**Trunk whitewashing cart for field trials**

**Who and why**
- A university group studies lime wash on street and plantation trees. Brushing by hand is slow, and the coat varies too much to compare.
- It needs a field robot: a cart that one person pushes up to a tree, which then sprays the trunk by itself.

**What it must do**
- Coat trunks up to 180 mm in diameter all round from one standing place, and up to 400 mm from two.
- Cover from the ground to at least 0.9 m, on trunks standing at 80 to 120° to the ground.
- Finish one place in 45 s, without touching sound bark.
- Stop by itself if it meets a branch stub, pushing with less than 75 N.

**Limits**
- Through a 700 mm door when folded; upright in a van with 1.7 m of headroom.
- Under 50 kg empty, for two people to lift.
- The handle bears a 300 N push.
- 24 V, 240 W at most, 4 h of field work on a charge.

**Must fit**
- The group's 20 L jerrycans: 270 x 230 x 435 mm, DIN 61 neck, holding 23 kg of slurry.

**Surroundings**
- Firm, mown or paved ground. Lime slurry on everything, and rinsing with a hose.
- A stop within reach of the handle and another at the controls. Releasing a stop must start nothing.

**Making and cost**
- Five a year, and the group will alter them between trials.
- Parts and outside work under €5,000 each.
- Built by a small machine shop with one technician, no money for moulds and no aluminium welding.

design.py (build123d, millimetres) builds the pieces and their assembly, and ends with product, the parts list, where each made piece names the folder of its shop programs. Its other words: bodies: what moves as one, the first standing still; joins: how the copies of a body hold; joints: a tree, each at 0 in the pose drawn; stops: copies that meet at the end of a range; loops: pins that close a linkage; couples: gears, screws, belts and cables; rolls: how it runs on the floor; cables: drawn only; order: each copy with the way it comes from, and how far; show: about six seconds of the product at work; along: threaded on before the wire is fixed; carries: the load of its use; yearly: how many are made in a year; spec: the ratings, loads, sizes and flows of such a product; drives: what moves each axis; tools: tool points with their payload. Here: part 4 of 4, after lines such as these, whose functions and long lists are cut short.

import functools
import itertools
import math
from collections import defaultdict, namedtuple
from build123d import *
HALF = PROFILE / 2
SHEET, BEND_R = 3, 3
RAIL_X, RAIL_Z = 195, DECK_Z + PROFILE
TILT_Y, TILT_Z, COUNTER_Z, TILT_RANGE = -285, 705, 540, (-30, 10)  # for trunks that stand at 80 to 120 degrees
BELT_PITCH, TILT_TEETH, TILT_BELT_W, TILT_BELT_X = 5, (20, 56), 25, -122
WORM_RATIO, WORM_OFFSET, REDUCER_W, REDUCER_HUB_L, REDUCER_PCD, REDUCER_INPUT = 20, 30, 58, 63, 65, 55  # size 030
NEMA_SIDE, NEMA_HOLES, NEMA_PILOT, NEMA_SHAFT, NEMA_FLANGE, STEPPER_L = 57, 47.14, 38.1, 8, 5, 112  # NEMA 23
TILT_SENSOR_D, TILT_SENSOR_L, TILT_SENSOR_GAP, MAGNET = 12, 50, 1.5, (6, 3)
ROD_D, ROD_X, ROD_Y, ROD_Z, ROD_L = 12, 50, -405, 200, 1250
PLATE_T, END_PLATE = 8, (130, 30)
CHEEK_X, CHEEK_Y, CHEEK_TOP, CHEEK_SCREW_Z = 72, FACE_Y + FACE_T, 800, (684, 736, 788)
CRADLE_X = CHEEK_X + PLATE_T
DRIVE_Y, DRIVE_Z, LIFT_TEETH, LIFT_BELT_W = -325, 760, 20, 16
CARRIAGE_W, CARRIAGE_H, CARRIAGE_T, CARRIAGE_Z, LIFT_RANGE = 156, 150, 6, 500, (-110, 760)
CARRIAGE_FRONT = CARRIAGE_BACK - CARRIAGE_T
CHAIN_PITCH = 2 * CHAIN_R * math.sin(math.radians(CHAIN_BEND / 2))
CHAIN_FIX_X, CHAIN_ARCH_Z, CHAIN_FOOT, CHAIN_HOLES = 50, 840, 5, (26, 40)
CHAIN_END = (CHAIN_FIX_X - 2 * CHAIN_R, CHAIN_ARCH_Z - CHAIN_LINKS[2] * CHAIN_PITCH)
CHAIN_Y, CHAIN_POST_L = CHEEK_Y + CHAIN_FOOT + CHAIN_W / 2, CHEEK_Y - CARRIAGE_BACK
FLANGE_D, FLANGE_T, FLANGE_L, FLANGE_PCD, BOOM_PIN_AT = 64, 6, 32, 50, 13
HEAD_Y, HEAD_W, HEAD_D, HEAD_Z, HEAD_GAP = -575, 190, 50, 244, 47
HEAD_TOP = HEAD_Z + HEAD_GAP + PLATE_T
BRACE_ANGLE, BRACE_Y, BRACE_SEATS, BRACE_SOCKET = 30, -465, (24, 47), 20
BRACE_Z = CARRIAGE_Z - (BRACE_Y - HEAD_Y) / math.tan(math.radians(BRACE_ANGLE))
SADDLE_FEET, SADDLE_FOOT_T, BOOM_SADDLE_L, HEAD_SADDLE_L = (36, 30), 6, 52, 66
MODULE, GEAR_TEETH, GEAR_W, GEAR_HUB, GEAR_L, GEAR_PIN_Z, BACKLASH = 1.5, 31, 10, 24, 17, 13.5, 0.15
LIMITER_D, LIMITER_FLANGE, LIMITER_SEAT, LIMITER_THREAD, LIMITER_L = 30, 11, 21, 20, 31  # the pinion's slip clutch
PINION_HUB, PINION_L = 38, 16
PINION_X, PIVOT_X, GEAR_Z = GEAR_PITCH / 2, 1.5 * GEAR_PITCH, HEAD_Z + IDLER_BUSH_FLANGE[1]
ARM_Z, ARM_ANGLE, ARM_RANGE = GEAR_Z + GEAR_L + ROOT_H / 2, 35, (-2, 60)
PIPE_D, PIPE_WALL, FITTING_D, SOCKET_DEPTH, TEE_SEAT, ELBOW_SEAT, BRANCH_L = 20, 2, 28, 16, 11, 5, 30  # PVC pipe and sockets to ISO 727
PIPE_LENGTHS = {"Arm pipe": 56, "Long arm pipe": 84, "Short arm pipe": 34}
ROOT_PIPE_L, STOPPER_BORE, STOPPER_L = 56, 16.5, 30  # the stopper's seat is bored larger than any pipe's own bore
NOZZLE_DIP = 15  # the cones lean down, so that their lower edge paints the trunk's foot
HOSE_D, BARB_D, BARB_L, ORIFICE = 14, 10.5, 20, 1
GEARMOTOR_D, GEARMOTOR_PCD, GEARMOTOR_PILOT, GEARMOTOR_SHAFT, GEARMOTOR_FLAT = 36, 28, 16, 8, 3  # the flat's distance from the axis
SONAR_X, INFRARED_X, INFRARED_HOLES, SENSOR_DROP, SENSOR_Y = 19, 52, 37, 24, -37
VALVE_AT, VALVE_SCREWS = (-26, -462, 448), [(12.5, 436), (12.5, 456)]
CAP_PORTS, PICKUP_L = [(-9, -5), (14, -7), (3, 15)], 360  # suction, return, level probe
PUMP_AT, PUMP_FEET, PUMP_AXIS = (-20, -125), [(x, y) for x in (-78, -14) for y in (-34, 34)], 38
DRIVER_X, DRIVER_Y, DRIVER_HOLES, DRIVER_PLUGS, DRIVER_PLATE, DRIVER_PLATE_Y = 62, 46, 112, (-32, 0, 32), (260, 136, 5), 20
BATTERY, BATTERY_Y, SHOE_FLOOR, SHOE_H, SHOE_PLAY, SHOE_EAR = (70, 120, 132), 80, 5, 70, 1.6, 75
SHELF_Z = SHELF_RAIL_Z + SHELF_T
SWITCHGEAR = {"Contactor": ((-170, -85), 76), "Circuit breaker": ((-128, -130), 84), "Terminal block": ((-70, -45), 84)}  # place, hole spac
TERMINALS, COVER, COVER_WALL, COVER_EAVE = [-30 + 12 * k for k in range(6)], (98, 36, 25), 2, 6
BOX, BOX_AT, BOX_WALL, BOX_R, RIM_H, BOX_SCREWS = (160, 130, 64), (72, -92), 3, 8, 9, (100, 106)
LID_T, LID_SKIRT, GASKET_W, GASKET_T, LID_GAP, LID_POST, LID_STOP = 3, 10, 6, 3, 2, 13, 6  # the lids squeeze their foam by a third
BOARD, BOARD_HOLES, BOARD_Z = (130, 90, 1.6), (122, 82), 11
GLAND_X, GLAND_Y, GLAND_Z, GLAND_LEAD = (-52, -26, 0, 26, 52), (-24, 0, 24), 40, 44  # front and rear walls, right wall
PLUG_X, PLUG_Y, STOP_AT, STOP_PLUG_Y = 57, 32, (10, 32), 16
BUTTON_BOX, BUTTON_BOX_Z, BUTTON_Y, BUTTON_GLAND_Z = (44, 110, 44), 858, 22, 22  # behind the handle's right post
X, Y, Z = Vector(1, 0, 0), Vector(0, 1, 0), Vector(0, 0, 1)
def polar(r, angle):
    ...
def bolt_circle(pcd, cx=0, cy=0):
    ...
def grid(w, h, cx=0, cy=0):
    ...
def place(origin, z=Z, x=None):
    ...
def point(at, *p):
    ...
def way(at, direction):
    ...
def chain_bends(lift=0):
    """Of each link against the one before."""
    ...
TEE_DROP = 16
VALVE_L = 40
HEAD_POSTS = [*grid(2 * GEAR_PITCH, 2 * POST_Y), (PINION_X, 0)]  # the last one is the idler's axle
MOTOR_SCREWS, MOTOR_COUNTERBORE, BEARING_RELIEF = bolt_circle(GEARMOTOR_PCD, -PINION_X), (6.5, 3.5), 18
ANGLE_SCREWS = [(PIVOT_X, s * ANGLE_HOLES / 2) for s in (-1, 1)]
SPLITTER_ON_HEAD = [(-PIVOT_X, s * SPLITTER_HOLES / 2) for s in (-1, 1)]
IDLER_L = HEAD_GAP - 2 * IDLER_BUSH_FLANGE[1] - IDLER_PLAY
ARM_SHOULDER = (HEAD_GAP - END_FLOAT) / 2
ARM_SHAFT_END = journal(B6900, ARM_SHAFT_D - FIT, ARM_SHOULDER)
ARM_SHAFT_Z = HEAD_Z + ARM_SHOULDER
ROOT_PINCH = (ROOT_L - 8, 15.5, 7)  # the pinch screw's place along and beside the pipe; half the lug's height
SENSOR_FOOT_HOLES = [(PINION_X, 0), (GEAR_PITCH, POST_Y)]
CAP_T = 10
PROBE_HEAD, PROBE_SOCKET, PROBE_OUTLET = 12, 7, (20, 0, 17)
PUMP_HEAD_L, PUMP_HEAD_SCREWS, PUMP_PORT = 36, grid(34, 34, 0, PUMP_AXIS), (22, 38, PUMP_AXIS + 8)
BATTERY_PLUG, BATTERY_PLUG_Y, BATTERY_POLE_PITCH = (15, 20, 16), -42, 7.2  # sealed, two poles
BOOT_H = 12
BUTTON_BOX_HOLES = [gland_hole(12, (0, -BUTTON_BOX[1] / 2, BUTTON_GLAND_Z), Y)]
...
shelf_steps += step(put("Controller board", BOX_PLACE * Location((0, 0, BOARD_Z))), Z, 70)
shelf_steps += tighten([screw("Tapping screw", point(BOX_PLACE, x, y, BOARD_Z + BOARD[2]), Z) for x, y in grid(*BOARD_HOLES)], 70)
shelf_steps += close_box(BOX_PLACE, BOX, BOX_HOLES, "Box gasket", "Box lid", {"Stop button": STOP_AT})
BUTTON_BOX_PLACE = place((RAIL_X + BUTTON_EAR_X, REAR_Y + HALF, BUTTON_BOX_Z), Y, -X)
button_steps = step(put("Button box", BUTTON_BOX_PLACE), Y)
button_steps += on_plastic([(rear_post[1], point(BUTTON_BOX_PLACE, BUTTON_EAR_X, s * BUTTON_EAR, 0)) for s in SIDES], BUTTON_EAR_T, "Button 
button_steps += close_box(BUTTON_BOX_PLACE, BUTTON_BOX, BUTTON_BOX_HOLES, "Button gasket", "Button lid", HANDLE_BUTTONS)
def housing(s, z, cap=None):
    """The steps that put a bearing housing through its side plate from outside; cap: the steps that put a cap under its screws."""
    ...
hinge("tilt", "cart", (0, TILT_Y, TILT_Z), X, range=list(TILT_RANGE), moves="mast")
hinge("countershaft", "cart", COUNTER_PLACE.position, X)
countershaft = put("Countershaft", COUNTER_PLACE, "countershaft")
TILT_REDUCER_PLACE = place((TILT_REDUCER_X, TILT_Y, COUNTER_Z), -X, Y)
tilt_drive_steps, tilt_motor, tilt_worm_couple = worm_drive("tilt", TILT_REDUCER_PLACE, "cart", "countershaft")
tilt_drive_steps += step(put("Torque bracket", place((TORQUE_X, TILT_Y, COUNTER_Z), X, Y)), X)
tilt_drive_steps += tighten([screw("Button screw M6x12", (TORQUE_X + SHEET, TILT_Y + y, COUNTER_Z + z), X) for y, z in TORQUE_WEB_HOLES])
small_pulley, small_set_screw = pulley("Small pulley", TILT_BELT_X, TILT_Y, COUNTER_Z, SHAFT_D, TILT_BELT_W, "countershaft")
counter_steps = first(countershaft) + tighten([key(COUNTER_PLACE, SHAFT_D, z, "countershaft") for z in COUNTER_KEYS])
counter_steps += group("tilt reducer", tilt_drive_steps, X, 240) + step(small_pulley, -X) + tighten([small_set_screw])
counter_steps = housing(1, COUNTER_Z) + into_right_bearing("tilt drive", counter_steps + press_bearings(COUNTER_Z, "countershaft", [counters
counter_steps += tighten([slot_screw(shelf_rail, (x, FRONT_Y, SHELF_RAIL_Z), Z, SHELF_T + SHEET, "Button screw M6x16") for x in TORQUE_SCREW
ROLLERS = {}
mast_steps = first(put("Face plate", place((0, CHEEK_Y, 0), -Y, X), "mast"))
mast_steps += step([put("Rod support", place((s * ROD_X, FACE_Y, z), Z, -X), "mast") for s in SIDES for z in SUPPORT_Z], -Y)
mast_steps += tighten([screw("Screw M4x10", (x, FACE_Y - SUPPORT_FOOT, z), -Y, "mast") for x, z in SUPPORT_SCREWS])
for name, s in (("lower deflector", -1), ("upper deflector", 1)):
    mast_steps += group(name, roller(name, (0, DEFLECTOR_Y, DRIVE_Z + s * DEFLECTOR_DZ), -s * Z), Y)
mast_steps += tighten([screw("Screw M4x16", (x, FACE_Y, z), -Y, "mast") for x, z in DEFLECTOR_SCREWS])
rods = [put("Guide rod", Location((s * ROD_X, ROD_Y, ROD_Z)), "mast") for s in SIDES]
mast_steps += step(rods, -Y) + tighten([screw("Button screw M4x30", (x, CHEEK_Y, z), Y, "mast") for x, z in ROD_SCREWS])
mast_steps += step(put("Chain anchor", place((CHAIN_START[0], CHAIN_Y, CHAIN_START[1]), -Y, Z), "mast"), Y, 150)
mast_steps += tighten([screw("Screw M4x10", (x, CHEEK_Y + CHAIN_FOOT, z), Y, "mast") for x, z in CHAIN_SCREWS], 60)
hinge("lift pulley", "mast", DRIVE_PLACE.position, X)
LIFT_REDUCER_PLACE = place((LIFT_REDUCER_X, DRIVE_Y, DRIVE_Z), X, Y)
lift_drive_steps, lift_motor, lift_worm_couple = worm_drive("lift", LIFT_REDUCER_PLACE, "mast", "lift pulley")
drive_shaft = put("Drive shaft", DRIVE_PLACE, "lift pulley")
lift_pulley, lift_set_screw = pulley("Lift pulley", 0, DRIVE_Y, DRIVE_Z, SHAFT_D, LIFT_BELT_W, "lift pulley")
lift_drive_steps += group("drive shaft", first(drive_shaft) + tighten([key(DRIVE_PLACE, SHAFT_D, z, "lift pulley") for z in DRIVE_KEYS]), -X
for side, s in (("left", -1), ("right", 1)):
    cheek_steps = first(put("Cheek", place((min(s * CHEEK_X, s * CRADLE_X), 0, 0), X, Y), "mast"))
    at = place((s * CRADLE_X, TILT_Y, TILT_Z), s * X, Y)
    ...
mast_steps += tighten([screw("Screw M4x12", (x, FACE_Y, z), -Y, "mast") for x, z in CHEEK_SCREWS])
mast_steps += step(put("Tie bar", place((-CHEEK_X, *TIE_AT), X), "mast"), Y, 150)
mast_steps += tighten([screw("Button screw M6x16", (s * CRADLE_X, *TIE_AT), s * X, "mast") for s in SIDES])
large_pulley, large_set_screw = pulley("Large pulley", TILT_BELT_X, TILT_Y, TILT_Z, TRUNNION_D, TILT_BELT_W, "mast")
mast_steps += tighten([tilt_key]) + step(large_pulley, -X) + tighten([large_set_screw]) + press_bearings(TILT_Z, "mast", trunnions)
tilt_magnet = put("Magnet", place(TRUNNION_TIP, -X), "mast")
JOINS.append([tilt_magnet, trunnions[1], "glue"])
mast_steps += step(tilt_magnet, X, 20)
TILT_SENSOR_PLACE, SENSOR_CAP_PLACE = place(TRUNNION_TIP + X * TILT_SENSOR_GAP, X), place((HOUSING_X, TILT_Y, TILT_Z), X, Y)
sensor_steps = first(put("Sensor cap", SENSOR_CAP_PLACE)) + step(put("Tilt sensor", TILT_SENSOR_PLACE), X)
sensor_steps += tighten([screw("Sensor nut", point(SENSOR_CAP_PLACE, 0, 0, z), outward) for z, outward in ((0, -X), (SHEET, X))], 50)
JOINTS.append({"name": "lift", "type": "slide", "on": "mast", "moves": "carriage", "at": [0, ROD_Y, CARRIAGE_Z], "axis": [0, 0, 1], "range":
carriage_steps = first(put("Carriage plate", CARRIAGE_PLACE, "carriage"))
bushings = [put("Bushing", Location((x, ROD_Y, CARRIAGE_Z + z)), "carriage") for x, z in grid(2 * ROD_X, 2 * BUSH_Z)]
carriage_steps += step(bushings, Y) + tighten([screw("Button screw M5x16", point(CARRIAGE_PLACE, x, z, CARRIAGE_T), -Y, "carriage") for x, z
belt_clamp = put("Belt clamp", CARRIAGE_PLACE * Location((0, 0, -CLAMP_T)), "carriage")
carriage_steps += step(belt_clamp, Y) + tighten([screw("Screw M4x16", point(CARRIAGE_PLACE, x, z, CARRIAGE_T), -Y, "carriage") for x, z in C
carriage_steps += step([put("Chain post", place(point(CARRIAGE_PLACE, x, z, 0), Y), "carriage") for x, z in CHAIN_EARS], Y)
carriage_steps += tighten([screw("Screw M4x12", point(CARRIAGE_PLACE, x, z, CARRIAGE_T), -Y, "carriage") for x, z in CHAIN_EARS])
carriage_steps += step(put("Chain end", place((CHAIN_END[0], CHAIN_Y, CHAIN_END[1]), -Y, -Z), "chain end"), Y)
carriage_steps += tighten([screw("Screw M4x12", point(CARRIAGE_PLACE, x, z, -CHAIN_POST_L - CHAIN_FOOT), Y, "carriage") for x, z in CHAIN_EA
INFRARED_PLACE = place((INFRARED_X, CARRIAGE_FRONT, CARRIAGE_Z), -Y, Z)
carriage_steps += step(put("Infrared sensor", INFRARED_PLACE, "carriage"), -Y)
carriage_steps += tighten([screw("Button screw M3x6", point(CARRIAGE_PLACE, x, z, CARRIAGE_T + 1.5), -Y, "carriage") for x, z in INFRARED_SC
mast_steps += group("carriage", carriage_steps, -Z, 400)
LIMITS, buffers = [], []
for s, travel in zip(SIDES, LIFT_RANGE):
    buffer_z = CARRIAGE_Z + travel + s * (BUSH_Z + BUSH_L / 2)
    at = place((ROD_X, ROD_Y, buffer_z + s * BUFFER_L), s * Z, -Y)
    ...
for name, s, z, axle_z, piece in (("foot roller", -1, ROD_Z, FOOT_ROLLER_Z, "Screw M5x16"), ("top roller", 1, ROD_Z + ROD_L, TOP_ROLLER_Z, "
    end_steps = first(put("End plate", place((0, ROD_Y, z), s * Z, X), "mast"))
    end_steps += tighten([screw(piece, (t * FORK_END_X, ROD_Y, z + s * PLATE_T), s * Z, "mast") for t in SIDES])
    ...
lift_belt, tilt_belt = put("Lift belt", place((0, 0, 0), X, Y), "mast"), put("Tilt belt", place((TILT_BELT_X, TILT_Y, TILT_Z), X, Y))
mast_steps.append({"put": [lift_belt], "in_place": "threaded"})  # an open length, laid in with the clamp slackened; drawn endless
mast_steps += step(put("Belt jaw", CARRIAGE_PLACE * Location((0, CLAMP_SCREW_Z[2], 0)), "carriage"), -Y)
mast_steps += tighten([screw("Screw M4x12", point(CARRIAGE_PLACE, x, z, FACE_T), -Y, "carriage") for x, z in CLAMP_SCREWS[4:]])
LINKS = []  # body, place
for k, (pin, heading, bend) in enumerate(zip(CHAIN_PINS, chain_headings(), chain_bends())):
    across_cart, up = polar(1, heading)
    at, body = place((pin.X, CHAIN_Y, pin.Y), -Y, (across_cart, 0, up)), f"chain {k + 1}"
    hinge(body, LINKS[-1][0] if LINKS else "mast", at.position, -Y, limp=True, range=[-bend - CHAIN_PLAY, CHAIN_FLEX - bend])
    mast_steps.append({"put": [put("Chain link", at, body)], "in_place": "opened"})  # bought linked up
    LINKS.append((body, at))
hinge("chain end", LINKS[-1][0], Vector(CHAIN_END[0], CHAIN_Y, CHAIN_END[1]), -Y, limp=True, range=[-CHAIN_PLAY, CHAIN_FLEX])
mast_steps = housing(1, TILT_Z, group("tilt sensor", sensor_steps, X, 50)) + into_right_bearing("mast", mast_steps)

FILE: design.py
mast_steps.append({"put": [tilt_belt], "in_place": "wound"})  # an endless belt, looped over the shafts' free left ends with the jacks backed off
mast_steps += housing(-1, TILT_Z) + housing(-1, COUNTER_Z)

VALVE_PLACE = Location(VALVE_AT)
valve_steps = first(put("Valve body", VALVE_PLACE, "carriage"), put("Valve coil", VALVE_PLACE, "carriage"))
valve_barb, hose_tee = screw("Hose barb", point(VALVE_PLACE, 0, 0, VALVE_L / 2), Z, "carriage"), put("Hose tee", VALVE_PLACE * place((0, 0, -VALVE_L / 2), -Z, X), "carriage", -Z)
valve_steps += tighten([valve_barb, hose_tee])
valve_steps = [{"group": "valve", "steps": valve_steps}, {"put": ["@valve"], "path": [[0, -5, 0], [-120, 0, 0]]}]
valve_steps += tighten([screw("Screw M4x10", (x, CARRIAGE_FRONT - 4, z), -Y, "carriage") for x, z in VALVE_SCREWS])

# ---------------------------------------------------------------- boom
FLANGE_PLACE, DROP_PLACE = place((0, CARRIAGE_FRONT, CARRIAGE_Z), -Y, Z), place((0, HEAD_Y, HEAD_TOP), Z, X)
BRACE_WAY = Vector(0, *polar(1, 90 - BRACE_ANGLE))
flange, boom_pipe = put("Boom flange", FLANGE_PLACE, "carriage"), put("Boom pipe", FLANGE_PLACE * Location((0, 0, FLANGE_T)), "carriage")
boom_saddle = put("Boom saddle", place(point(FLANGE_PLACE, 0, 0, FLANGE_L), -Y, -X), "carriage")
boom_elbow = put("Boom elbow", place((0, HEAD_Y, CARRIAGE_Z), X, -Y), "carriage")
head_saddle, drop_pipe = put("Head saddle", DROP_PLACE, "carriage"), put("Drop pipe", DROP_PLACE, "carriage")
brace = put("Brace pipe", place(Vector(0, HEAD_Y, BRACE_Z) + BRACE_WAY * BRACE_SEATS[1], BRACE_WAY), "carriage")

boom_pins = [put("Spring pin 4x32", at * place((-16, 0, z), X), "carriage", way(at, X)) for at, z in ((FLANGE_PLACE, FLANGE_T + BOOM_PIN_AT), (DROP_PLACE, BOOM_PIN_AT))]
# PVC to PVC is solvent cement; PVC to nylon and to aluminium is epoxy
JOINS += [[a, b, "glue"] for a, b in ((boom_pipe, flange), (boom_pipe, boom_saddle), (boom_pipe, boom_elbow), (drop_pipe, boom_elbow), (drop_pipe, head_saddle), (brace, boom_saddle), (brace, head_saddle))]
JOINS += [[boom_pins[0], flange, "press"], [boom_pins[1], drop_pipe, "press"]]
boom_steps = first(boom_saddle) + step(brace, -BRACE_WAY) + step(head_saddle, -BRACE_WAY) + step(boom_pipe, Y, 120) + step(boom_elbow, -Y) + step(drop_pipe, -Z, 200)
boom_steps = group("boom", boom_steps + step(flange, Y) + tighten(boom_pins), -Y)
boom_steps += sidle("Screw M5x12", [point(FLANGE_PLACE, x, y, FLANGE_T) for x, y in bolt_circle(FLANGE_PCD)], -Y, "carriage")

# ---------------------------------------------------------------- head and arms
BOTTOM_PLACE, TOP_PLACE = Location((0, HEAD_Y, HEAD_Z - PLATE_T)), place((0, HEAD_Y, HEAD_TOP), -Z, X)
bottom_plate, top_plate = put("Head bottom plate", BOTTOM_PLACE, "carriage"), put("Head top plate", TOP_PLACE, "carriage")
GEAR_PHASE = 180 - ARM_ANGLE  # the left gear's first tooth lies across its arm; each next gear mirrors it


def gear_place(x, s):
    return Location((x, HEAD_Y, GEAR_Z), -s * GEAR_PHASE)


GEARMOTOR_PLACE = BOTTOM_PLACE * Location((-PINION_X, 0, 0))
arm_motor = [put("Gearmotor", GEARMOTOR_PLACE, "carriage"), put("Gearmotor shaft", GEARMOTOR_PLACE * Rotation(0, 0, -GEAR_PHASE), "pinion")]
pinion, idler = put("Pinion", gear_place(-PINION_X, 1), "pinion"), put("Idler gear", gear_place(PINION_X, -1), "idler")
hinge("pinion", "carriage", (-PINION_X, HEAD_Y, GEAR_Z), Z)
hinge("idler", "carriage", (PINION_X, HEAD_Y, GEAR_Z), Z)
head_steps = first(bottom_plate) + step(arm_motor, -Z) + tighten([screw("Screw M3x10", point(BOTTOM_PLACE, x, y, PLATE_T - MOTOR_COUNTERBORE[1]), Z, "carriage") for x, y in MOTOR_SCREWS])
CLUTCH_PLACE = gear_place(-PINION_X, 1)
head_steps += step(put("Clutch hub", CLUTCH_PLACE, "pinion"), Z)
head_steps += tighten([screw("Set screw", point(CLUTCH_PLACE, GEARMOTOR_FLAT + 6, 0, LIMITER_FLANGE / 2), way(CLUTCH_PLACE, X), "pinion")], 16)
head_steps += step(pinion, Z) + step(put("Clutch nut", CLUTCH_PLACE * Location((0, 0, PINION_L)), "pinion"), Z)
head_steps += step([put("Spacer post", Location((x, HEAD_Y + y, HEAD_Z)), "carriage") for x, y in HEAD_POSTS], Z)
SENSOR_PLACE = place(BOTTOM_PLACE.position, -Z, X)
SONAR_AT = point(SENSOR_PLACE, SONAR_X, -SENSOR_Y, SENSOR_DROP)
bracket_feet = [(x, -y) for x, y in SENSOR_FOOT_HOLES]
head_steps += step(put("Sensor bracket", SENSOR_PLACE, "carriage"), -Z)
head_steps += tighten([screw("Screw M4x20", point(BOTTOM_PLACE, x, y, -SHEET), -Z, "carriage") if (x, y) in bracket_feet else screw("Screw M4x16", point(BOTTOM_PLACE, x, y, 0), -Z, "carriage") for x, y in HEAD_POSTS])
idler_bushes = [put("Idler bush", place((PINION_X, HEAD_Y, z), along), "idler", -along) for z, along in ((GEAR_Z, Z), (GEAR_Z + IDLER_L, -Z))]
JOINS += [[bush, idler, "press"] for bush in idler_bushes]
head_steps += step(put("Sonar", place(SONAR_AT, -Y), "carriage"), -Y) + group("idler", first(idler) + tighten(idler_bushes), Z)
head_steps += tighten([put("Sonar nut", place(SONAR_AT, -Y, X), "carriage", -Y), put("Sonar nut", place(SONAR_AT + Y * SHEET, Y, X), "carriage", Y)], 60)
HEAD_SPLITTER = place(point(BOTTOM_PLACE, -PIVOT_X, 0, 0), -Z, Y)
head_steps += step(put("Splitter", HEAD_SPLITTER, "carriage"), -Z) + tighten([screw("Screw M4x10", point(BOTTOM_PLACE, x, y, -3), -Z, "carriage") for x, y in SPLITTER_ON_HEAD])

# Each arm, from its root: a pipe, then a fitting with what is screwed into it and the side that this faces (1: the trunk).
ARM = [("Root pipe", "Tee", "Hose barb", -1), ("Arm pipe", "Tee", "Nozzle", 1), ("Arm pipe", "Elbow", None, 1),
       ("Long arm pipe", "Tee", "Nozzle", 1), ("Long arm pipe", "Elbow", None, 1),
       ("Short arm pipe", "Tee", "Plug", -1), ("Arm pipe", "Tip elbow", "Nozzle", 1)]
arm_steps, arm_gears, INLETS, NOZZLES = [], [], [], []
for side, s in (("left", -1), ("right", 1)):
    body, pivot = f"{side} arm", Vector(s * PIVOT_X, HEAD_Y, ARM_Z)
    hinge(body, "carriage", pivot, s * Z, range=list(ARM_RANGE))
    ahead, turn_axis = Vector(*polar(1, s * ARM_ANGLE - 90)), -s * Z
    at = gear_place(s * PIVOT_X, s)
    shaft, gear = put("Arm shaft", at * Location((0, 0, ARM_SHAFT_Z - GEAR_Z)), body), put("Arm gear", at, body)
    root_at = place(pivot, -turn_axis, ahead)
    root = put("Arm root", root_at, body)
    pins = [put("Spring pin 3x24", at * place((-12, 0, z), X), body, way(at, X)) for z in (GEAR_PIN_Z, ARM_Z - GEAR_Z)]
    JOINS += [[pin, shaft, "press"] for pin in pins]
    arm_gears.append(gear)
    shaft_steps = first(shaft) + step(gear, -Z) + step(root, Z) + tighten(pins)
    for end in (-Z, Z):
        inner, outer = bearing("6900", place(Vector(s * PIVOT_X, HEAD_Y, ARM_SHAFT_Z) + end * ARM_SHOULDER, end), body, "carriage")
        JOINS.append([inner, shaft, "press"])
        shaft_steps += step([inner, outer], end, 15)
    if s > 0:
        magnet = put("Magnet", Location((PIVOT_X, HEAD_Y, ARM_SHAFT_Z + ARM_SHAFT_END[0][1] - MAGNET[1])), body)
        JOINS.append([magnet, shaft, "glue"])
        shaft_steps += step(magnet, Z)
    head_steps += group(f"{side} pivot", shaft_steps, Z)

    here, fitting, steps = pivot + ahead * TEE_SEAT, None, []
    for pipe_piece, fitting_piece, screwed_in, facing in ARM:
        pipe = put(pipe_piece, place(here, ahead), body)
        if fitting:
            JOINS.append([pipe, fitting, "glue"])
            steps += step(pipe, ahead, 25)
        else:
            stopper = put("Pipe stopper", place(here, ahead), body)
            JOINS += [[stopper, pipe, "glue"], [pipe, root, "clamp"]]
            steps += first(pipe) + step(stopper, -ahead, 40)
        seat = ELBOW_SEAT if fitting_piece == "Elbow" else TEE_SEAT
        here += ahead * (PIPE_LENGTHS.get(pipe_piece, ROOT_PIPE_L) + seat)
        at = place(here, facing * turn_axis, ahead) * Rotation(s * NOZZLE_DIP * (screwed_in == "Nozzle"), 0, 0)
        fitting = put(fitting_piece, at, body)
        JOINS.append([pipe, fitting, "glue"])
        steps += step(fitting, ahead, 25)
        if screwed_in:
            mouth = place(point(at, 0, BRANCH_L, 0), way(at, Y), ahead)
            copy = put(screwed_in, mouth, body, way(at, Y))
            steps += tighten([copy], 15)
            if screwed_in != "Plug":
                (NOZZLES if screwed_in == "Nozzle" else INLETS).append((copy, mouth))
        if fitting_piece == "Elbow":
            ahead = way(at, polar(1, 45))
        here += ahead * seat
    along, beside, lug = ROOT_PINCH
    arm_steps += group(f"{side} spray pipe", steps, way(root_at, X), 45)
    arm_steps += tighten([screw(piece, point(root_at, along, beside, 0) + up * lug, up, body) for piece, up in (("Screw M4x20", Z), ("Lock nut M4", -Z))], 22)
head_steps += step(top_plate, Z) + tighten([screw("Screw M4x16", (x, HEAD_Y + y, HEAD_TOP), Z, "carriage") for x, y in HEAD_POSTS])
head_steps += step(put("Angle sensor", place((PIVOT_X, HEAD_Y, HEAD_TOP), Z, Y), "carriage"), Z)
head_steps += tighten([screw("Screw M3x10", (x, HEAD_Y + y, HEAD_TOP + 3), Z, "carriage") for x, y in ANGLE_SCREWS])
head_steps = group("head", head_steps, -Z) + sidle("Screw M4x12", [(x, HEAD_Y + y, HEAD_TOP + SADDLE_FOOT_T) for x, y in grid(*SADDLE_FEET)], Z, "carriage")

ORDER = first(deck)
for copy in (*base.values(), *cross.values()):
    ORDER += fit_member(copy, Z)
ORDER += tighten(deck_screws) + castor_steps + deck_steps
for copy in (*rear_post.values(), *front_post.values(), *pivot_post.values()):
    ORDER += fit_member(copy, Z)
ORDER += battery_steps + fit_member(shelf_rail, Y) + fit_member(shelf_arm[-1], Z) + fit_member(shelf_arm[1], Z) + shelf_steps + side_plate_steps
ORDER += fit_member(handle, Y) + fit_member(crossbar, Y) + fit_member(side_rail[-1], Z) + fit_member(side_rail[1], Z) + button_steps
ORDER += counter_steps + mast_steps + boom_steps + valve_steps + head_steps + arm_steps + tank_steps + step(battery, Z, SHOE_H + 10)

# ================================================================ hoses and cables
# Rails: +24 V logic: battery (24 V 20 Ah), 10 A breaker, terminal 1, F1 1 A; 0.4 A for the board, the sensors on both splitters, the tilt
#        sensor, relay K1 and the contactor's coil.
#        +24 V drives: breaker, 25 A contactor, terminal 2, all in 1.5 mm2; 9 A peak. On the board F2, 8 A, guards pump, valve and arm motor.
#        +5 V: converter on the board, 1 A; controller, arm encoder, level, pressure and infrared sensors.
#        Terminal 3 is the return of all. The supply cable of J1, 5 x 1.5 mm2, fans out to terminals 1, 2, 3, 5 and 6, and is drawn to their middle
# Stop: the buttons at the handle (J12) and on the control box (J11) lie in series with the coils of K1 and the contactor, so the drives lose
#        power, both brakes fall in and the valve shuts. K1 holds itself and picks up only by Start (J12): releasing a stop starts nothing.
#        The controller reads the held rail; when it drops, it clears its outputs, and after Start it homes the lift before it sprays.
# Tilt and lift motors (3 A each), their encoders and brakes: one stepper driver each (5 A, with brake output), 7 mm motor cable;
#        drivers: a pair from terminals 2 and 3; step, direction and a ready contact, open on a fault or without power, on J2 and J3.
# Arm motor (1 A) and its encoder: bridge U2 on J8, its own cable through the chain. Sonar and arm angle: J13, through the chain to the head's splitter.
# Pump (4.2 A): Q1 on J4, 2 x 1 mm2. Valve (0.2 A): Q2 on J9, through the chain. Contactor coil: Q3 on J1, terminals 5 and 6.
# Level probe J5, pressure sensor J6, limit switches and inclinometer J7 through the mast's splitter, infrared sensor J10 through the chain, tilt sensor J14.
# Plugs: JST PH on the 24 V sensors and the valve (J7, J9, J13, J14), VH on the pump, XH on the rest; plugs that are alike have one pin-out.
# The ways of the cables and of the hoses behind the mast, with their slack loops for the tilt
# Ties hold the cables to the frame, the shelf, the driver plate, the limit collars, both ends of the chain and the carriage; they are left out
CABLES = []
HOSE, RED, BLACK_LEAD, GREY = "#e2e0cf plastic", "red plastic", "black rubber", "#6f6a62 plastic"


def cable(d, finish, *runs):
    """A run is a body and the corners of the way on it, or a body and a place that the cable passes along x. Between runs it hangs free."""
    marks = []
    for body, *corners in runs:
        if isinstance(corners[0], Location):
            marks.append((body, corners[0].position, way(corners[0], X)))
            continue
        corners = [Vector(c) for c in corners]
        legs = [(b - a).normalized() for a, b in zip(corners, corners[1:])]
        marks.append((body, corners[0], legs[0]))
        for corner, before, after in zip(corners[1:], legs, legs[1:]):
            reach = 3.2 * d * math.tan(math.radians(before.get_angle(after)) / 2)
            marks += [(body, corner - before * reach, before), (body, corner + after * reach, after)]
        marks.append((body, corners[-1], legs[-1]))
    CABLES.append({"d": d, "finish": finish, "through": [[body, rounded(at), rounded(along)] for body, at, along in marks]})


def hose(*runs):
    """An ear clip is threaded on each end, and pinched over the barb."""
    cable(HOSE_D, HOSE, *runs)
    marks = CABLES[-1]["through"]
    for (body, at, along), s in ((marks[0], 1), (marks[-1], -1)):
        onward = Vector(*along) * s
        ORDER.append({"put": [put("Hose clip", place(Vector(*at) + onward * 8, onward), body)], "in_place": "threaded"})


def passing(body, at, along):
    return body, place(at, Plane(at, z_dir=along).x_dir, along)


def level(p, z):
    return Vector(Vector(p).X, Vector(p).Y, z)


def in_chain(across, deep):
    return [(body, at * Location((CHAIN_PITCH / 2, across, deep))) for body, at in LINKS]


def anchor_mouth(across, deep, z):
    return Vector(CHAIN_FIX_X - across, CHAIN_Y - deep, z)


def end_mouth(across, deep, z):
    return Vector(CHAIN_END[0] + across, CHAIN_Y - deep, z)


def out_of_box(outward, k, *onward, lead=GLAND_LEAD):
    """From a plug on the board up through a gland of the rear (Y), front (-Y) or right (X) wall."""
    x, y, reach = (PLUG_X, GLAND_Y[k], BOX[0] / 2 - PLUG_X) if outward == X else (GLAND_X[k], outward.Y * PLUG_Y, BOX[1] / 2 - PLUG_Y)
    plug = point(BOX_PLACE, x, y, BOARD_Z + BOARD[2])
    rise = level(plug, SHELF_Z + GLAND_Z)
    return "cart", plug, rise, rise + outward * (reach + lead), *onward


def terminal(k, row, d):
    """Where a wire of diameter d lies on a terminal of the front (-1) or rear (1) row."""
    return Vector(*SWITCHGEAR["Terminal block"][0], SHELF_Z) + Vector(TERMINALS[k], 7 * row, 13 + d / 2)


def to_front_terminal(d, finish, k, z, *corners):
    """Over at height z, down in front of the cover and in under its eaves."""
    end = terminal(k, -1, d)
    cable(d, finish, ("cart", *corners, level(corners[-1], z), level(end - Y * 31, z), end - Y * 31, end))


def socket(splitter, k):
    return point(splitter, *grid(14, 13)[k], 20)


# hoses: can to pump, pump to manifold, relief valve to can, manifold to valve, valve to arms
SUCTION, RETURN = (point(CAP_PLACE, *port, CAP_T + 2) for port in CAP_PORTS[:2])
PUMP_IN, PUMP_OUT = (point(PUMP_PLACE, PUMP_PORT[0], s * (PUMP_PORT[1] + 2), PUMP_PORT[2]) for s in (1, -1))
hose(("cart", SUCTION, level(SUCTION, 645), (40, 90, 645), (40, 90, 205), PUMP_IN + Y * 65, PUMP_IN))
hose(("cart", PUMP_OUT, PUMP_OUT - Y * 65, level(PUMP_OUT - Y * 65, 280), level(PORTS[0], 280), PORTS[0] + Z * 8))
hose(("cart", PORTS[3] + Z * 42, level(PORTS[3], 290), (140, 95, 290), (140, 95, 645), level(RETURN, 645), RETURN))
VALVE_IN, TEE_AT = point(VALVE_PLACE, 0, 0, VALVE_L / 2 + 8), point(VALVE_PLACE, 0, 0, -VALVE_L / 2 - TEE_DROP)
LOOP_Z, RISER, ARCH_Z = 340, Vector(-116, -453), 565  # the hose turns up under the chain's end, and comes down on the valve
hose(("cart", PORTS[2] + Z * 8, level(PORTS[2], 325), (112, -190, 325)), passing("cart", (100, -275, 300), (-0.2, -1, 0.4)),
     ("mast", anchor_mouth(0, 5, 520), anchor_mouth(0, 5, 585)), *in_chain(0, 5),
     ("carriage", end_mouth(0, 5, 420), end_mouth(0, 5, LOOP_Z), level(RISER, LOOP_Z), level(RISER, ARCH_Z), level(VALVE_IN, ARCH_Z), VALVE_IN))
for s, side, (_, mouth), crest, flank in zip(SIDES, ("left", "right"), INLETS, ((-150, -480, 388), (135, -480, 432)), ((-230, -540, 325), (242, -540, 365))):
    hose(("carriage", TEE_AT + X * s * 12, TEE_AT + X * s * 32), passing("carriage", crest, (s, -0.2, -0.2)),
         passing("carriage", flank, (0.15 * s, -0.7, -1)), (f"{side} arm", point(mouth, 0, 0, 28), point(mouth, 0, 0, 8)))

# supply
PLUS, MINUS = (Vector(-RAIL_X, BATTERY_Y + BATTERY_PLUG_Y + s * BATTERY_POLE_PITCH / 2, RAIL_Z + SHOE_FLOOR + BATTERY[2] + BATTERY_PLUG[2]) for s in SIDES)
BREAKER_IN, BREAKER_OUT = (Vector(*SWITCHGEAR["Circuit breaker"][0], SHELF_Z) + Vector(0, s * 28, 36 + BOOT_H) for s in (1, -1))
COIL_MINUS, COIL_PLUS, CONTACT_IN, CONTACT_OUT = (Vector(*SWITCHGEAR["Contactor"][0], SHELF_Z) + Vector(x, y, 40 + BOOT_H) for x, y in grid(20, 48))
cable(4, RED, ("cart", PLUS, level(PLUS, 400), (-135, 20, 440), (-135, 20, 484), level(BREAKER_IN, 484), BREAKER_IN))
cable(4, RED, ("cart", BREAKER_OUT, level(BREAKER_OUT, 490), level(CONTACT_IN, 490), CONTACT_IN))
to_front_terminal(4, BLACK_LEAD, 2, 464, MINUS, level(MINUS, 345), (-110, 60, 380), (-110, 30, 430))
to_front_terminal(3, RED, 0, 496, BREAKER_OUT)
to_front_terminal(4, RED, 1, 494, CONTACT_OUT)
to_front_terminal(2.5, RED, 4, 499, COIL_PLUS)
to_front_terminal(2.5, BLACK_LEAD, 5, 503, COIL_MINUS)
cable(8.5, BLACK_LEAD, out_of_box(Y, 0, terminal(3, 1, 8.5) + Y * 64, terminal(3, 1, 8.5), lead=53))

# stop and start
BUTTON_TAIL = LID_GAP + LID_T - 22
tail, plug = point(BOX_PLACE, *STOP_AT, BOX[2] + BUTTON_TAIL), point(BOX_PLACE, STOP_AT[0], STOP_PLUG_Y, BOARD_Z + BOARD[2])
cable(3, BLACK_LEAD, ("cart", tail, tail - Z * 5, plug + Z * 10, plug))
stop, start = (point(BUTTON_BOX_PLACE, *at, BUTTON_BOX[2] + BUTTON_TAIL) for at in HANDLE_BUTTONS.values())
gland, beside = point(BUTTON_BOX_PLACE, *BUTTON_BOX_HOLES[0].at), RAIL_X + HALF + 3
cable(5, GREY, out_of_box(X, 2, (beside, -30, 440), (beside, -30, 160), (beside, gland.Y, 160), level(gland, 230), gland + Z * 14, stop - Y * 18 - Z * 38, stop - Y * 18, stop))
cable(2.5, BLACK_LEAD, ("cart", *[at + X * 4.5 for at in (stop, stop - Y * 9, start - Y * 9, start)]))


# drivers, motors, pump
def into_driver(s, k, beside=0, behind=25):
    """Down behind the shelf into a driver's plug."""
    plug = Vector(s * DRIVER_X + DRIVER_PLUGS[k] + beside, DRIVER_Y - 43, DRIVER_Z + 15)
    return level(plug + Y * behind, 370), level(plug - Y * 32, 280), plug - Y * 32, plug


TILT_LEAD, LIFT_LEAD = (point(at, REDUCER_INPUT + STEPPER_L + 8, WORM_OFFSET, 0) for at in (TILT_REDUCER_PLACE, LIFT_REDUCER_PLACE))
cable(7, BLACK_LEAD, ("cart", TILT_LEAD, TILT_LEAD + Y * 170, *into_driver(-1, 1)))
cable(7, BLACK_LEAD, ("mast", LIFT_LEAD, LIFT_LEAD + Y * 15), passing("cart", (-10, 50, 640), (0.1, 0.1, -1)), ("cart", (10, 55, 480), *into_driver(1, 1)))
for s, k in zip(SIDES, (1, 2)):
    cable(5, GREY, out_of_box(Y, k, *into_driver(s, 0)))
    for finish, way_number, beside in ((RED, 1, -2), (BLACK_LEAD, 2, 2)):
        start = terminal(way_number, 1, 3) + X * s * 1.6
        edge = start + Y * (54 + 2 * s)
        round_the_back = [level(edge, 410), level(edge + Y * (54 - beside), 400)] if s > 0 else [level(edge, 396)]
        cable(3, finish, ("cart", start, edge, *round_the_back, *into_driver(s, 2, beside, 55 - beside if s > 0 else 12 + beside)))
PUMP_LEAD = point(PUMP_PLACE, -98, 0, PUMP_AXIS)
cable(6, BLACK_LEAD, out_of_box(Y, 3, (98, 12, 440), (98, 12, 372), (-145, -100, 300), PUMP_LEAD - X * 27, PUMP_LEAD))

# sensors on the cart and the mast
PROBE_LEAD = point(PROBE_PLUG_PLACE, *PROBE_OUTLET)
cable(4, GREY, out_of_box(Y, 4, (160, 60, 500), (160, 150, PROBE_LEAD.Z), PROBE_LEAD + Vector(57, 0), PROBE_LEAD))
cable(4, GREY, out_of_box(X, 0, (222, -130, 440), (222, -130, 330), level(PORTS[1], 270), PORTS[1] + Z * 52))
lead = point(TILT_SENSOR_PLACE, 0, 0, TILT_SENSOR_L + 6)
cable(4, GREY, out_of_box(X, 1, (222, -110, 500), (222, -205, 620), lead + X * 17 - Z * 40, lead + X * 17, lead))
trunk, upper, lean_socket, lower = (socket(MAST_SPLITTER, k) for k in (0, 3, 2, 1))
cable(5, GREY, out_of_box(-Y, 4, (120, -245, 461), (120, -250, 435)), passing("cart", (122, -300, 405), (0, -1, 0)), ("mast", trunk + Vector(24, 0, -45), trunk + X * 24, trunk))
lean = Vector(CRADLE_X + 16, DRIVE_Y, DRIVE_Z)
cable(3, GREY, ("mast", lean, lean + X * 22, lean_socket + X * 18, lean_socket))
for s, switch, plug, leaves in zip(SIDES, LIMITS, (lower, upper), (650, 880)):
    tail, behind = point(switch, 0, 0, 42), Vector(ROD_X + 16, ROD_Y + 18)
    turn_z = tail.Z + s * 14
    cable(3, GREY, ("mast", tail, level(tail, turn_z), (ROD_X + 26, ROD_Y - 4, turn_z), level(behind, turn_z), level(behind, leaves),
                    (112, behind.Y, leaves - s * 25), plug + Vector(14, 0, s * 25), plug + X * 14, plug))


# through the chain to the carriage and the head
def to_carriage(d, k, across, deep, turn_z, *corners):
    """It turns forward at turn_z, under the hose's loop."""
    below, x = anchor_mouth(across, deep, 535), 15 + 16 * k
    cable(d, GREY, out_of_box(-Y, k, (x, -248, 461), (x, -250, 432)), passing("cart", (x, -275, 398), (0, -1, 0.3)), ("mast", below, level(below, 585)),
          *in_chain(across, deep), ("carriage", end_mouth(across, deep, 420), end_mouth(across, deep, turn_z), *corners))


COIL_LEAD, INFRARED_LEAD, MOTOR_LEAD = point(VALVE_PLACE, -34, 0, 18), point(INFRARED_PLACE, 0, -6.5, 5), point(GEARMOTOR_PLACE, 0, 20, -66)
main, sonar, angle = (socket(HEAD_SPLITTER, k) for k in (2, 1, 0))  # the spare socket is capped
to_carriage(4, 0, 4, -4.8, 327, (-86, -437, 327), (-86, -437, 552), level(INFRARED_LEAD + Vector(16, -4), 552), INFRARED_LEAD + X * 16, INFRARED_LEAD)
to_carriage(4, 1, 4, -9.8, 321, (-93, -443, 321), (-93, -443, 495), level(COIL_LEAD, 495), COIL_LEAD)
to_carriage(5, 2, -4, -4.8, 321, (-100, -515, 321), (-100, -515, MOTOR_LEAD.Z), (MOTOR_LEAD.X, -515, MOTOR_LEAD.Z), MOTOR_LEAD)
to_carriage(4, 3, -4, -9.8, 314, (main.X, -505, 314), (main.X, -505, 185), level(main, 185), main)
lead = SONAR_AT + Y * 34
cable(3, GREY, ("carriage", lead, lead + Y * 34, (-48, lead.Y + 34, 205), (-46, sonar.Y - 24, 198), (sonar.X - 6, sonar.Y - 24, 198), level(sonar, 198), sonar))
lead = Vector(PIVOT_X, HEAD_Y, HEAD_TOP + 9)
cable(3, GREY, ("carriage", lead, lead + Z * 12, lead + Vector(-20, 42, 12), (50, -533, 225), (-98, -533, 215), (-98, angle.Y, 198), level(angle, 198), angle))

def copies(piece):
    shape = MAKERS[piece]()
    return [at * shape for at in PLACES[piece]]


def run_lift(start, end, seconds):
    count, moves = math.ceil(abs(end - start) / (2 * CHAIN_PITCH)), []
    for n in range(1, count + 1):
        lift = round(start + (end - start) * n / count, 1)
        links = {body: round(bend - drawn, 2) for (body, _), bend, drawn in zip(LINKS, chain_bends(lift), chain_bends())}
        del links[LINKS[0][0]], links[LINKS[len(LINKS) // 2][0]]
        moves.append({"move": {"lift": lift, **links}, "seconds": round(seconds / count, 2), "steady": True})
    return moves


if __name__ == "__main__":
    assembly = Compound(children=[
        *copies("Base rail"),  # Base rail
        *copies("Cross rail"),  # Cross rail
        *copies("Rear post"),  # Rear post
        *copies("Front post"),  # Front post
        *copies("Pivot post"),  # Pivot post
        *copies("Side rail"),  # Side rail
        *copies("Shelf arm"),  # Shelf arm
        *copies("Arm pipe"),  # Arm pipe
        *copies("Long arm pipe"),  # Long arm pipe
        *copies("Short arm pipe"),  # Short arm pipe
        *copies("Brace pipe"),  # Brace pipe
        *copies("Pickup tube"),  # Pickup tube
        *copies("Root pipe"),  # Root pipe
        *copies("Return tube"),  # Return tube
        *copies("Deck"),  # Deck
        *copies("Tank chock"),  # Tank chock
        *copies("Upper side plate"),  # Upper side plate
        *copies("Lower side plate"),  # Lower side plate
        *copies("Jack block"),  # Jack block
        *copies("Bearing housing"),  # Bearing housing
        *copies("Sensor cap"),  # Sensor cap
        *copies("Trunnion"),  # Trunnion
        *copies("Countershaft"),  # Countershaft
        *copies("Drive shaft"),  # Drive shaft
        *copies("Torque bracket"),  # Torque bracket
        *copies("Face plate"),  # Face plate
        *copies("Cheek"),  # Cheek
        *copies("Tie bar"),  # Tie bar
        *copies("Rod support"),  # Rod support
        *copies("End plate"),  # End plate
        *copies("Roller fork"),  # Roller fork
        *copies("Belt roller"),  # Belt roller
        *copies("Roller spacer"),  # Roller spacer
        *copies("Limit collar"),  # Limit collar
        *copies("Carriage plate"),  # Carriage plate
        *copies("Chain post"),  # Chain post
        *copies("Belt clamp"),  # Belt clamp
        *copies("Belt jaw"),  # Belt jaw
        *copies("Boom flange"),  # Boom flange
        *copies("Boom pipe"),  # Boom pipe
        *copies("Drop pipe"),  # Drop pipe
        *copies("Boom saddle"),  # Boom saddle
        *copies("Head saddle"),  # Head saddle
        *copies("Head top plate"),  # Head top plate
        *copies("Head bottom plate"),  # Head bottom plate
        *copies("Spacer post"),  # Spacer post
        *copies("Arm gear"),  # Arm gear
        *copies("Pinion"),  # Pinion
        *copies("Idler gear"),  # Idler gear
        *copies("Arm shaft"),  # Arm shaft
        *copies("Arm root"),  # Arm root
        *copies("Pipe stopper"),  # Pipe stopper
        *copies("Sensor bracket"),  # Sensor bracket
        *copies("Manifold"),  # Manifold
        *copies("Driver plate"),  # Driver plate
        *copies("Battery shoe"),  # Battery shoe
        *copies("Shelf"),  # Shelf
        *copies("Control box"),  # Control box
        *copies("Box lid"),  # Box lid
        *copies("Box gasket"),  # Box gasket
        *copies("Button box"),  # Button box
        *copies("Button lid"),  # Button lid
        *copies("Button gasket"),  # Button gasket
        *copies("Terminal cover"),  # Terminal cover
        *copies("Controller board"),  # Controller board
        *copies("Screw M3x10"),  # Screw M3x10
        *copies("Screw M3x30"),  # Screw M3x30
        *copies("Screw M4x10"),  # Screw M4x10
        *copies("Screw M4x12"),  # Screw M4x12
        *copies("Screw M4x16"),  # Screw M4x16
        *copies("Screw M4x20"),  # Screw M4x20
        *copies("Screw M4x40"),  # Screw M4x40
        *copies("Screw M4x45"),  # Screw M4x45
        *copies("Screw M5x12"),  # Screw M5x12
        *copies("Screw M5x16"),  # Screw M5x16
        *copies("Screw M5x20"),  # Screw M5x20
        *copies("Screw M5x25"),  # Screw M5x25
        *copies("Screw M6x12"),  # Screw M6x12
        *copies("Button screw M3x6"),  # Button screw M3x6
        *copies("Button screw M4x30"),  # Button screw M4x30
        *copies("Button screw M5x16"),  # Button screw M5x16
        *copies("Button screw M6x10"),  # Button screw M6x10
        *copies("Button screw M6x12"),  # Button screw M6x12
        *copies("Button screw M6x16"),  # Button screw M6x16
        *copies("Spring pin 3x24"),  # Spring pin 3x24
        *copies("Spring pin 4x32"),  # Spring pin 4x32
        *copies("Roller pin"),  # Roller pin
        *copies("Inner ring 6001"),  # Inner ring 6001
        *copies("Outer ring 6001"),  # Outer ring 6001
        *copies("Inner ring 6900"),  # Inner ring 6900
        *copies("Outer ring 6900"),  # Outer ring 6900
        *copies("Inner ring 688"),  # Inner ring 688
        *copies("Outer ring 688"),  # Outer ring 688
        *copies("Tapping screw"),  # Tapping screw
        *copies("Set screw"),  # Set screw
        *copies("Jack screw"),  # Jack screw
        *copies("Castor bolt"),  # Castor bolt
        *copies("Lock nut M8"),  # Lock nut M8
        *copies("Lock nut M4"),  # Lock nut M4
        *copies("Nut M5"),  # Nut M5
        *copies("Nut M6"),  # Nut M6
        *copies("Sensor nut"),  # Sensor nut
        *copies("Switch nut"),  # Switch nut
        *copies("Magnet"),  # Magnet
        *copies("Gland"),  # Gland
        *copies("Supply gland"),  # Supply gland
        *copies("Supply gland nut"),  # Supply gland nut
        *copies("Gland nut"),  # Gland nut
        *copies("Wide washer"),  # Wide washer
        *copies("Key"),  # Key
        *copies("Slot nut"),  # Slot nut
        *copies("Corner bracket"),  # Corner bracket
        *copies("Fixed castor"),  # Fixed castor
        *copies("Swivel plate"),  # Swivel plate
        *copies("Swivel fork"),  # Swivel fork
        *copies("Front hub"),  # Front hub
        *copies("Front tyre"),  # Front tyre
        *copies("Rear hub"),  # Rear hub
        *copies("Rear tyre"),  # Rear tyre
        *copies("Reducer case"),  # Reducer case
        *copies("Reducer cap"),  # Reducer cap
        *copies("Reducer wheel"),  # Reducer wheel
        *copies("Reducer worm"),  # Reducer worm
        *copies("Stepper"),  # Stepper
        *copies("Stepper rotor"),  # Stepper rotor
        *copies("Small pulley"),  # Small pulley
        *copies("Large pulley"),  # Large pulley
        *copies("Lift pulley"),  # Lift pulley
        *copies("Tilt belt"),  # Tilt belt
        *copies("Lift belt"),  # Lift belt
        *copies("Guide rod"),  # Guide rod
        *copies("Bushing"),  # Bushing
        *copies("Buffer"),  # Buffer
        *copies("Limit switch"),  # Limit switch
        *copies("Inclinometer"),  # Inclinometer
        *copies("Tilt sensor"),  # Tilt sensor
        *copies("Splitter"),  # Splitter
        *copies("Chain link"),  # Chain link
        *copies("Chain anchor"),  # Chain anchor
        *copies("Chain end"),  # Chain end
        *copies("Gearmotor"),  # Gearmotor
        *copies("Gearmotor shaft"),  # Gearmotor shaft
        *copies("Clutch hub"),  # Clutch hub
        *copies("Clutch nut"),  # Clutch nut
        *copies("Idler bush"),  # Idler bush
        *copies("Sonar"),  # Sonar
        *copies("Sonar nut"),  # Sonar nut
        *copies("Infrared sensor"),  # Infrared sensor
        *copies("Angle sensor"),  # Angle sensor
        *copies("Tee"),  # Tee
        *copies("Elbow"),  # Elbow
        *copies("Tip elbow"),  # Tip elbow
        *copies("Boom elbow"),  # Boom elbow
        *copies("Nozzle"),  # Nozzle
        *copies("Plug"),  # Plug
        *copies("Hose barb"),  # Hose barb
        *copies("Hose clip"),  # Hose clip
        *copies("Hose tee"),  # Hose tee
        *copies("Valve body"),  # Valve body
        *copies("Valve coil"),  # Valve coil
        *copies("Tank"),  # Tank
        *copies("Tank cap"),  # Tank cap
        *copies("Strainer"),  # Strainer
        *copies("Tube cap"),  # Tube cap
        *copies("Level probe"),  # Level probe
        *copies("Probe plug"),  # Probe plug
        *copies("Pump motor"),  # Pump motor
        *copies("Pump head"),  # Pump head
        *copies("Pressure sensor"),  # Pressure sensor
        *copies("Relief valve"),  # Relief valve
        *copies("Stepper driver"),  # Stepper driver
        *copies("Battery"),  # Battery
        *copies("Contactor"),  # Contactor
        *copies("Circuit breaker"),  # Circuit breaker
        *copies("Terminal block"),  # Terminal block
        *copies("Stop button"),  # Stop button
        *copies("Start button"),  # Start button
        *copies("Button nut"),  # Button nut
    ])

product = {
    "name": "Tree trunk whitewashing robot",
    "yearly": 5,
    "pieces": {name: piece for name, piece in PIECES.items() if PLACES[name]},
    "bodies": dict(BODIES),
    "joins": JOINS,
    "joints": JOINTS,
    "couples": [
        {"follows": "countershaft", "drive": "tilt", "between": [small_pulley, large_pulley], "belt": tilt_belt},
        tilt_worm_couple,
        # the belt is clamped to the carriage: 100 mm a turn
        {"follows": "lift pulley", "drive": "lift", "ratio": -360 / (LIFT_TEETH * BELT_PITCH), "between": [lift_pulley, belt_clamp], "belt": lift_belt},
        lift_worm_couple,
        # the deflectors run on the belt's back, which is not crossed
        *[{"follows": name, "drive": "lift pulley", "between": [wheel, lift_pulley], "belt": lift_belt, "crossed": "deflector" in name} for name, wheel in ROLLERS.items()],
        {"follows": "pinion", "drive": "left arm", "ratio": 1, "between": [pinion, arm_gears[0]]},
        {"follows": "idler", "drive": "pinion", "ratio": -1, "between": [idler, pinion]},
        {"follows": "right arm", "drive": "idler", "ratio": -1, "between": [arm_gears[1], idler]},
    ],

    "drives": [
        # 0.9 N m x 20 x 0.65 in the worm x 2.8 x 0.95 in the belt; the driver's current holds the peak to what the belt's teeth bear
        {"joint": "tilt", "by": tilt_motor, "rated": 30, "peak": 36, "speed": 20, "brake": True},
        # The driver's torque limit is 0.12 N m, x 20 x 0.65 on a radius of 15.9 mm; the load with friction is 55 N. Going down, where
        # the carriage's weight pushes too, it is set 0.03 N m over the reducer's idle drag; braking keeps the full limit. Beyond
        # either limit it stops and opens its ready contact, so a branch stub in the ring's way stalls the lift.
        {"joint": "lift", "by": lift_motor, "rated": 80, "peak": 100, "speed": 100, "brake": True},
        # a knock on an arm slips the clutch; the angle sensor sits behind it, and keeps the arms' place
        {"joint": "left arm", "by": arm_motor, "rated": 3, "peak": 4, "speed": 60},
    ],
    "tools": [{"on": copy, "at": rounded(point(mouth, 0, 0, 16)), "payload_kg": 0.15} for copy, mouth in (NOZZLES[2], NOZZLES[5])],
    "rolls": {"along": [0, -1, 0], "wheels": WHEELS},
    # the chain's end bracket has a link's stops, and its two screws hold it upright on the carriage
    "loops": [{"between": ["chain end", "carriage"], "at": rounded((CHAIN_END[0], CHEEK_Y, CHAIN_END[1] - below)), "axis": [0, 1, 0]} for below in CHAIN_HOLES],
    "stops": [{"joint": "lift", "at": travel, "between": [bushing, buffer]} for travel, bushing, buffer in zip(LIFT_RANGE, bushings[2:], buffers)],
    "cables": CABLES,
    "order": ORDER,
    "carries": [{"on": [tank], "newtons": 230}],
    "show": [
        {"move": {"left arm": 40}, "seconds": 0.8},
        {"move": {"roll": 300}, "seconds": 1},
        {"move": {"left arm": 0, "tilt": -15}, "seconds": 1},
        *run_lift(0, 700, 1.7),
        *run_lift(700, -100, 2),
        *run_lift(-100, 0, 0.3),
        {"move": {"tilt": 0, "left arm": 40}, "seconds": 0.8},
    ],
    "spec": {
        "grams": 40000,
        "volts": 24,
        "watts": 240,
        "run_hours": 4,
        "loads": [{"in": "Manifold-1", "bar": 4.5}, {"on": handle, "newtons": 300, "way": [0, -1, 0]}],
        "flows": [
            *[{"of": "water", "bar": 3, "in": rounded(point(inlet, 0, 0, 22)), "out": rounded(point(nozzle, 0, 0, 14)), "bore": 0.9}
              for k, (_, inlet) in enumerate(INLETS) for _, nozzle in NOZZLES[3 * k:3 * k + 3]],
            {"of": "water", "bar": 3, "in": rounded(PORTS[0] + Z * 22), "out": rounded(PORTS[2] + Z * 22), "bore": 6},
        ],
    },
}
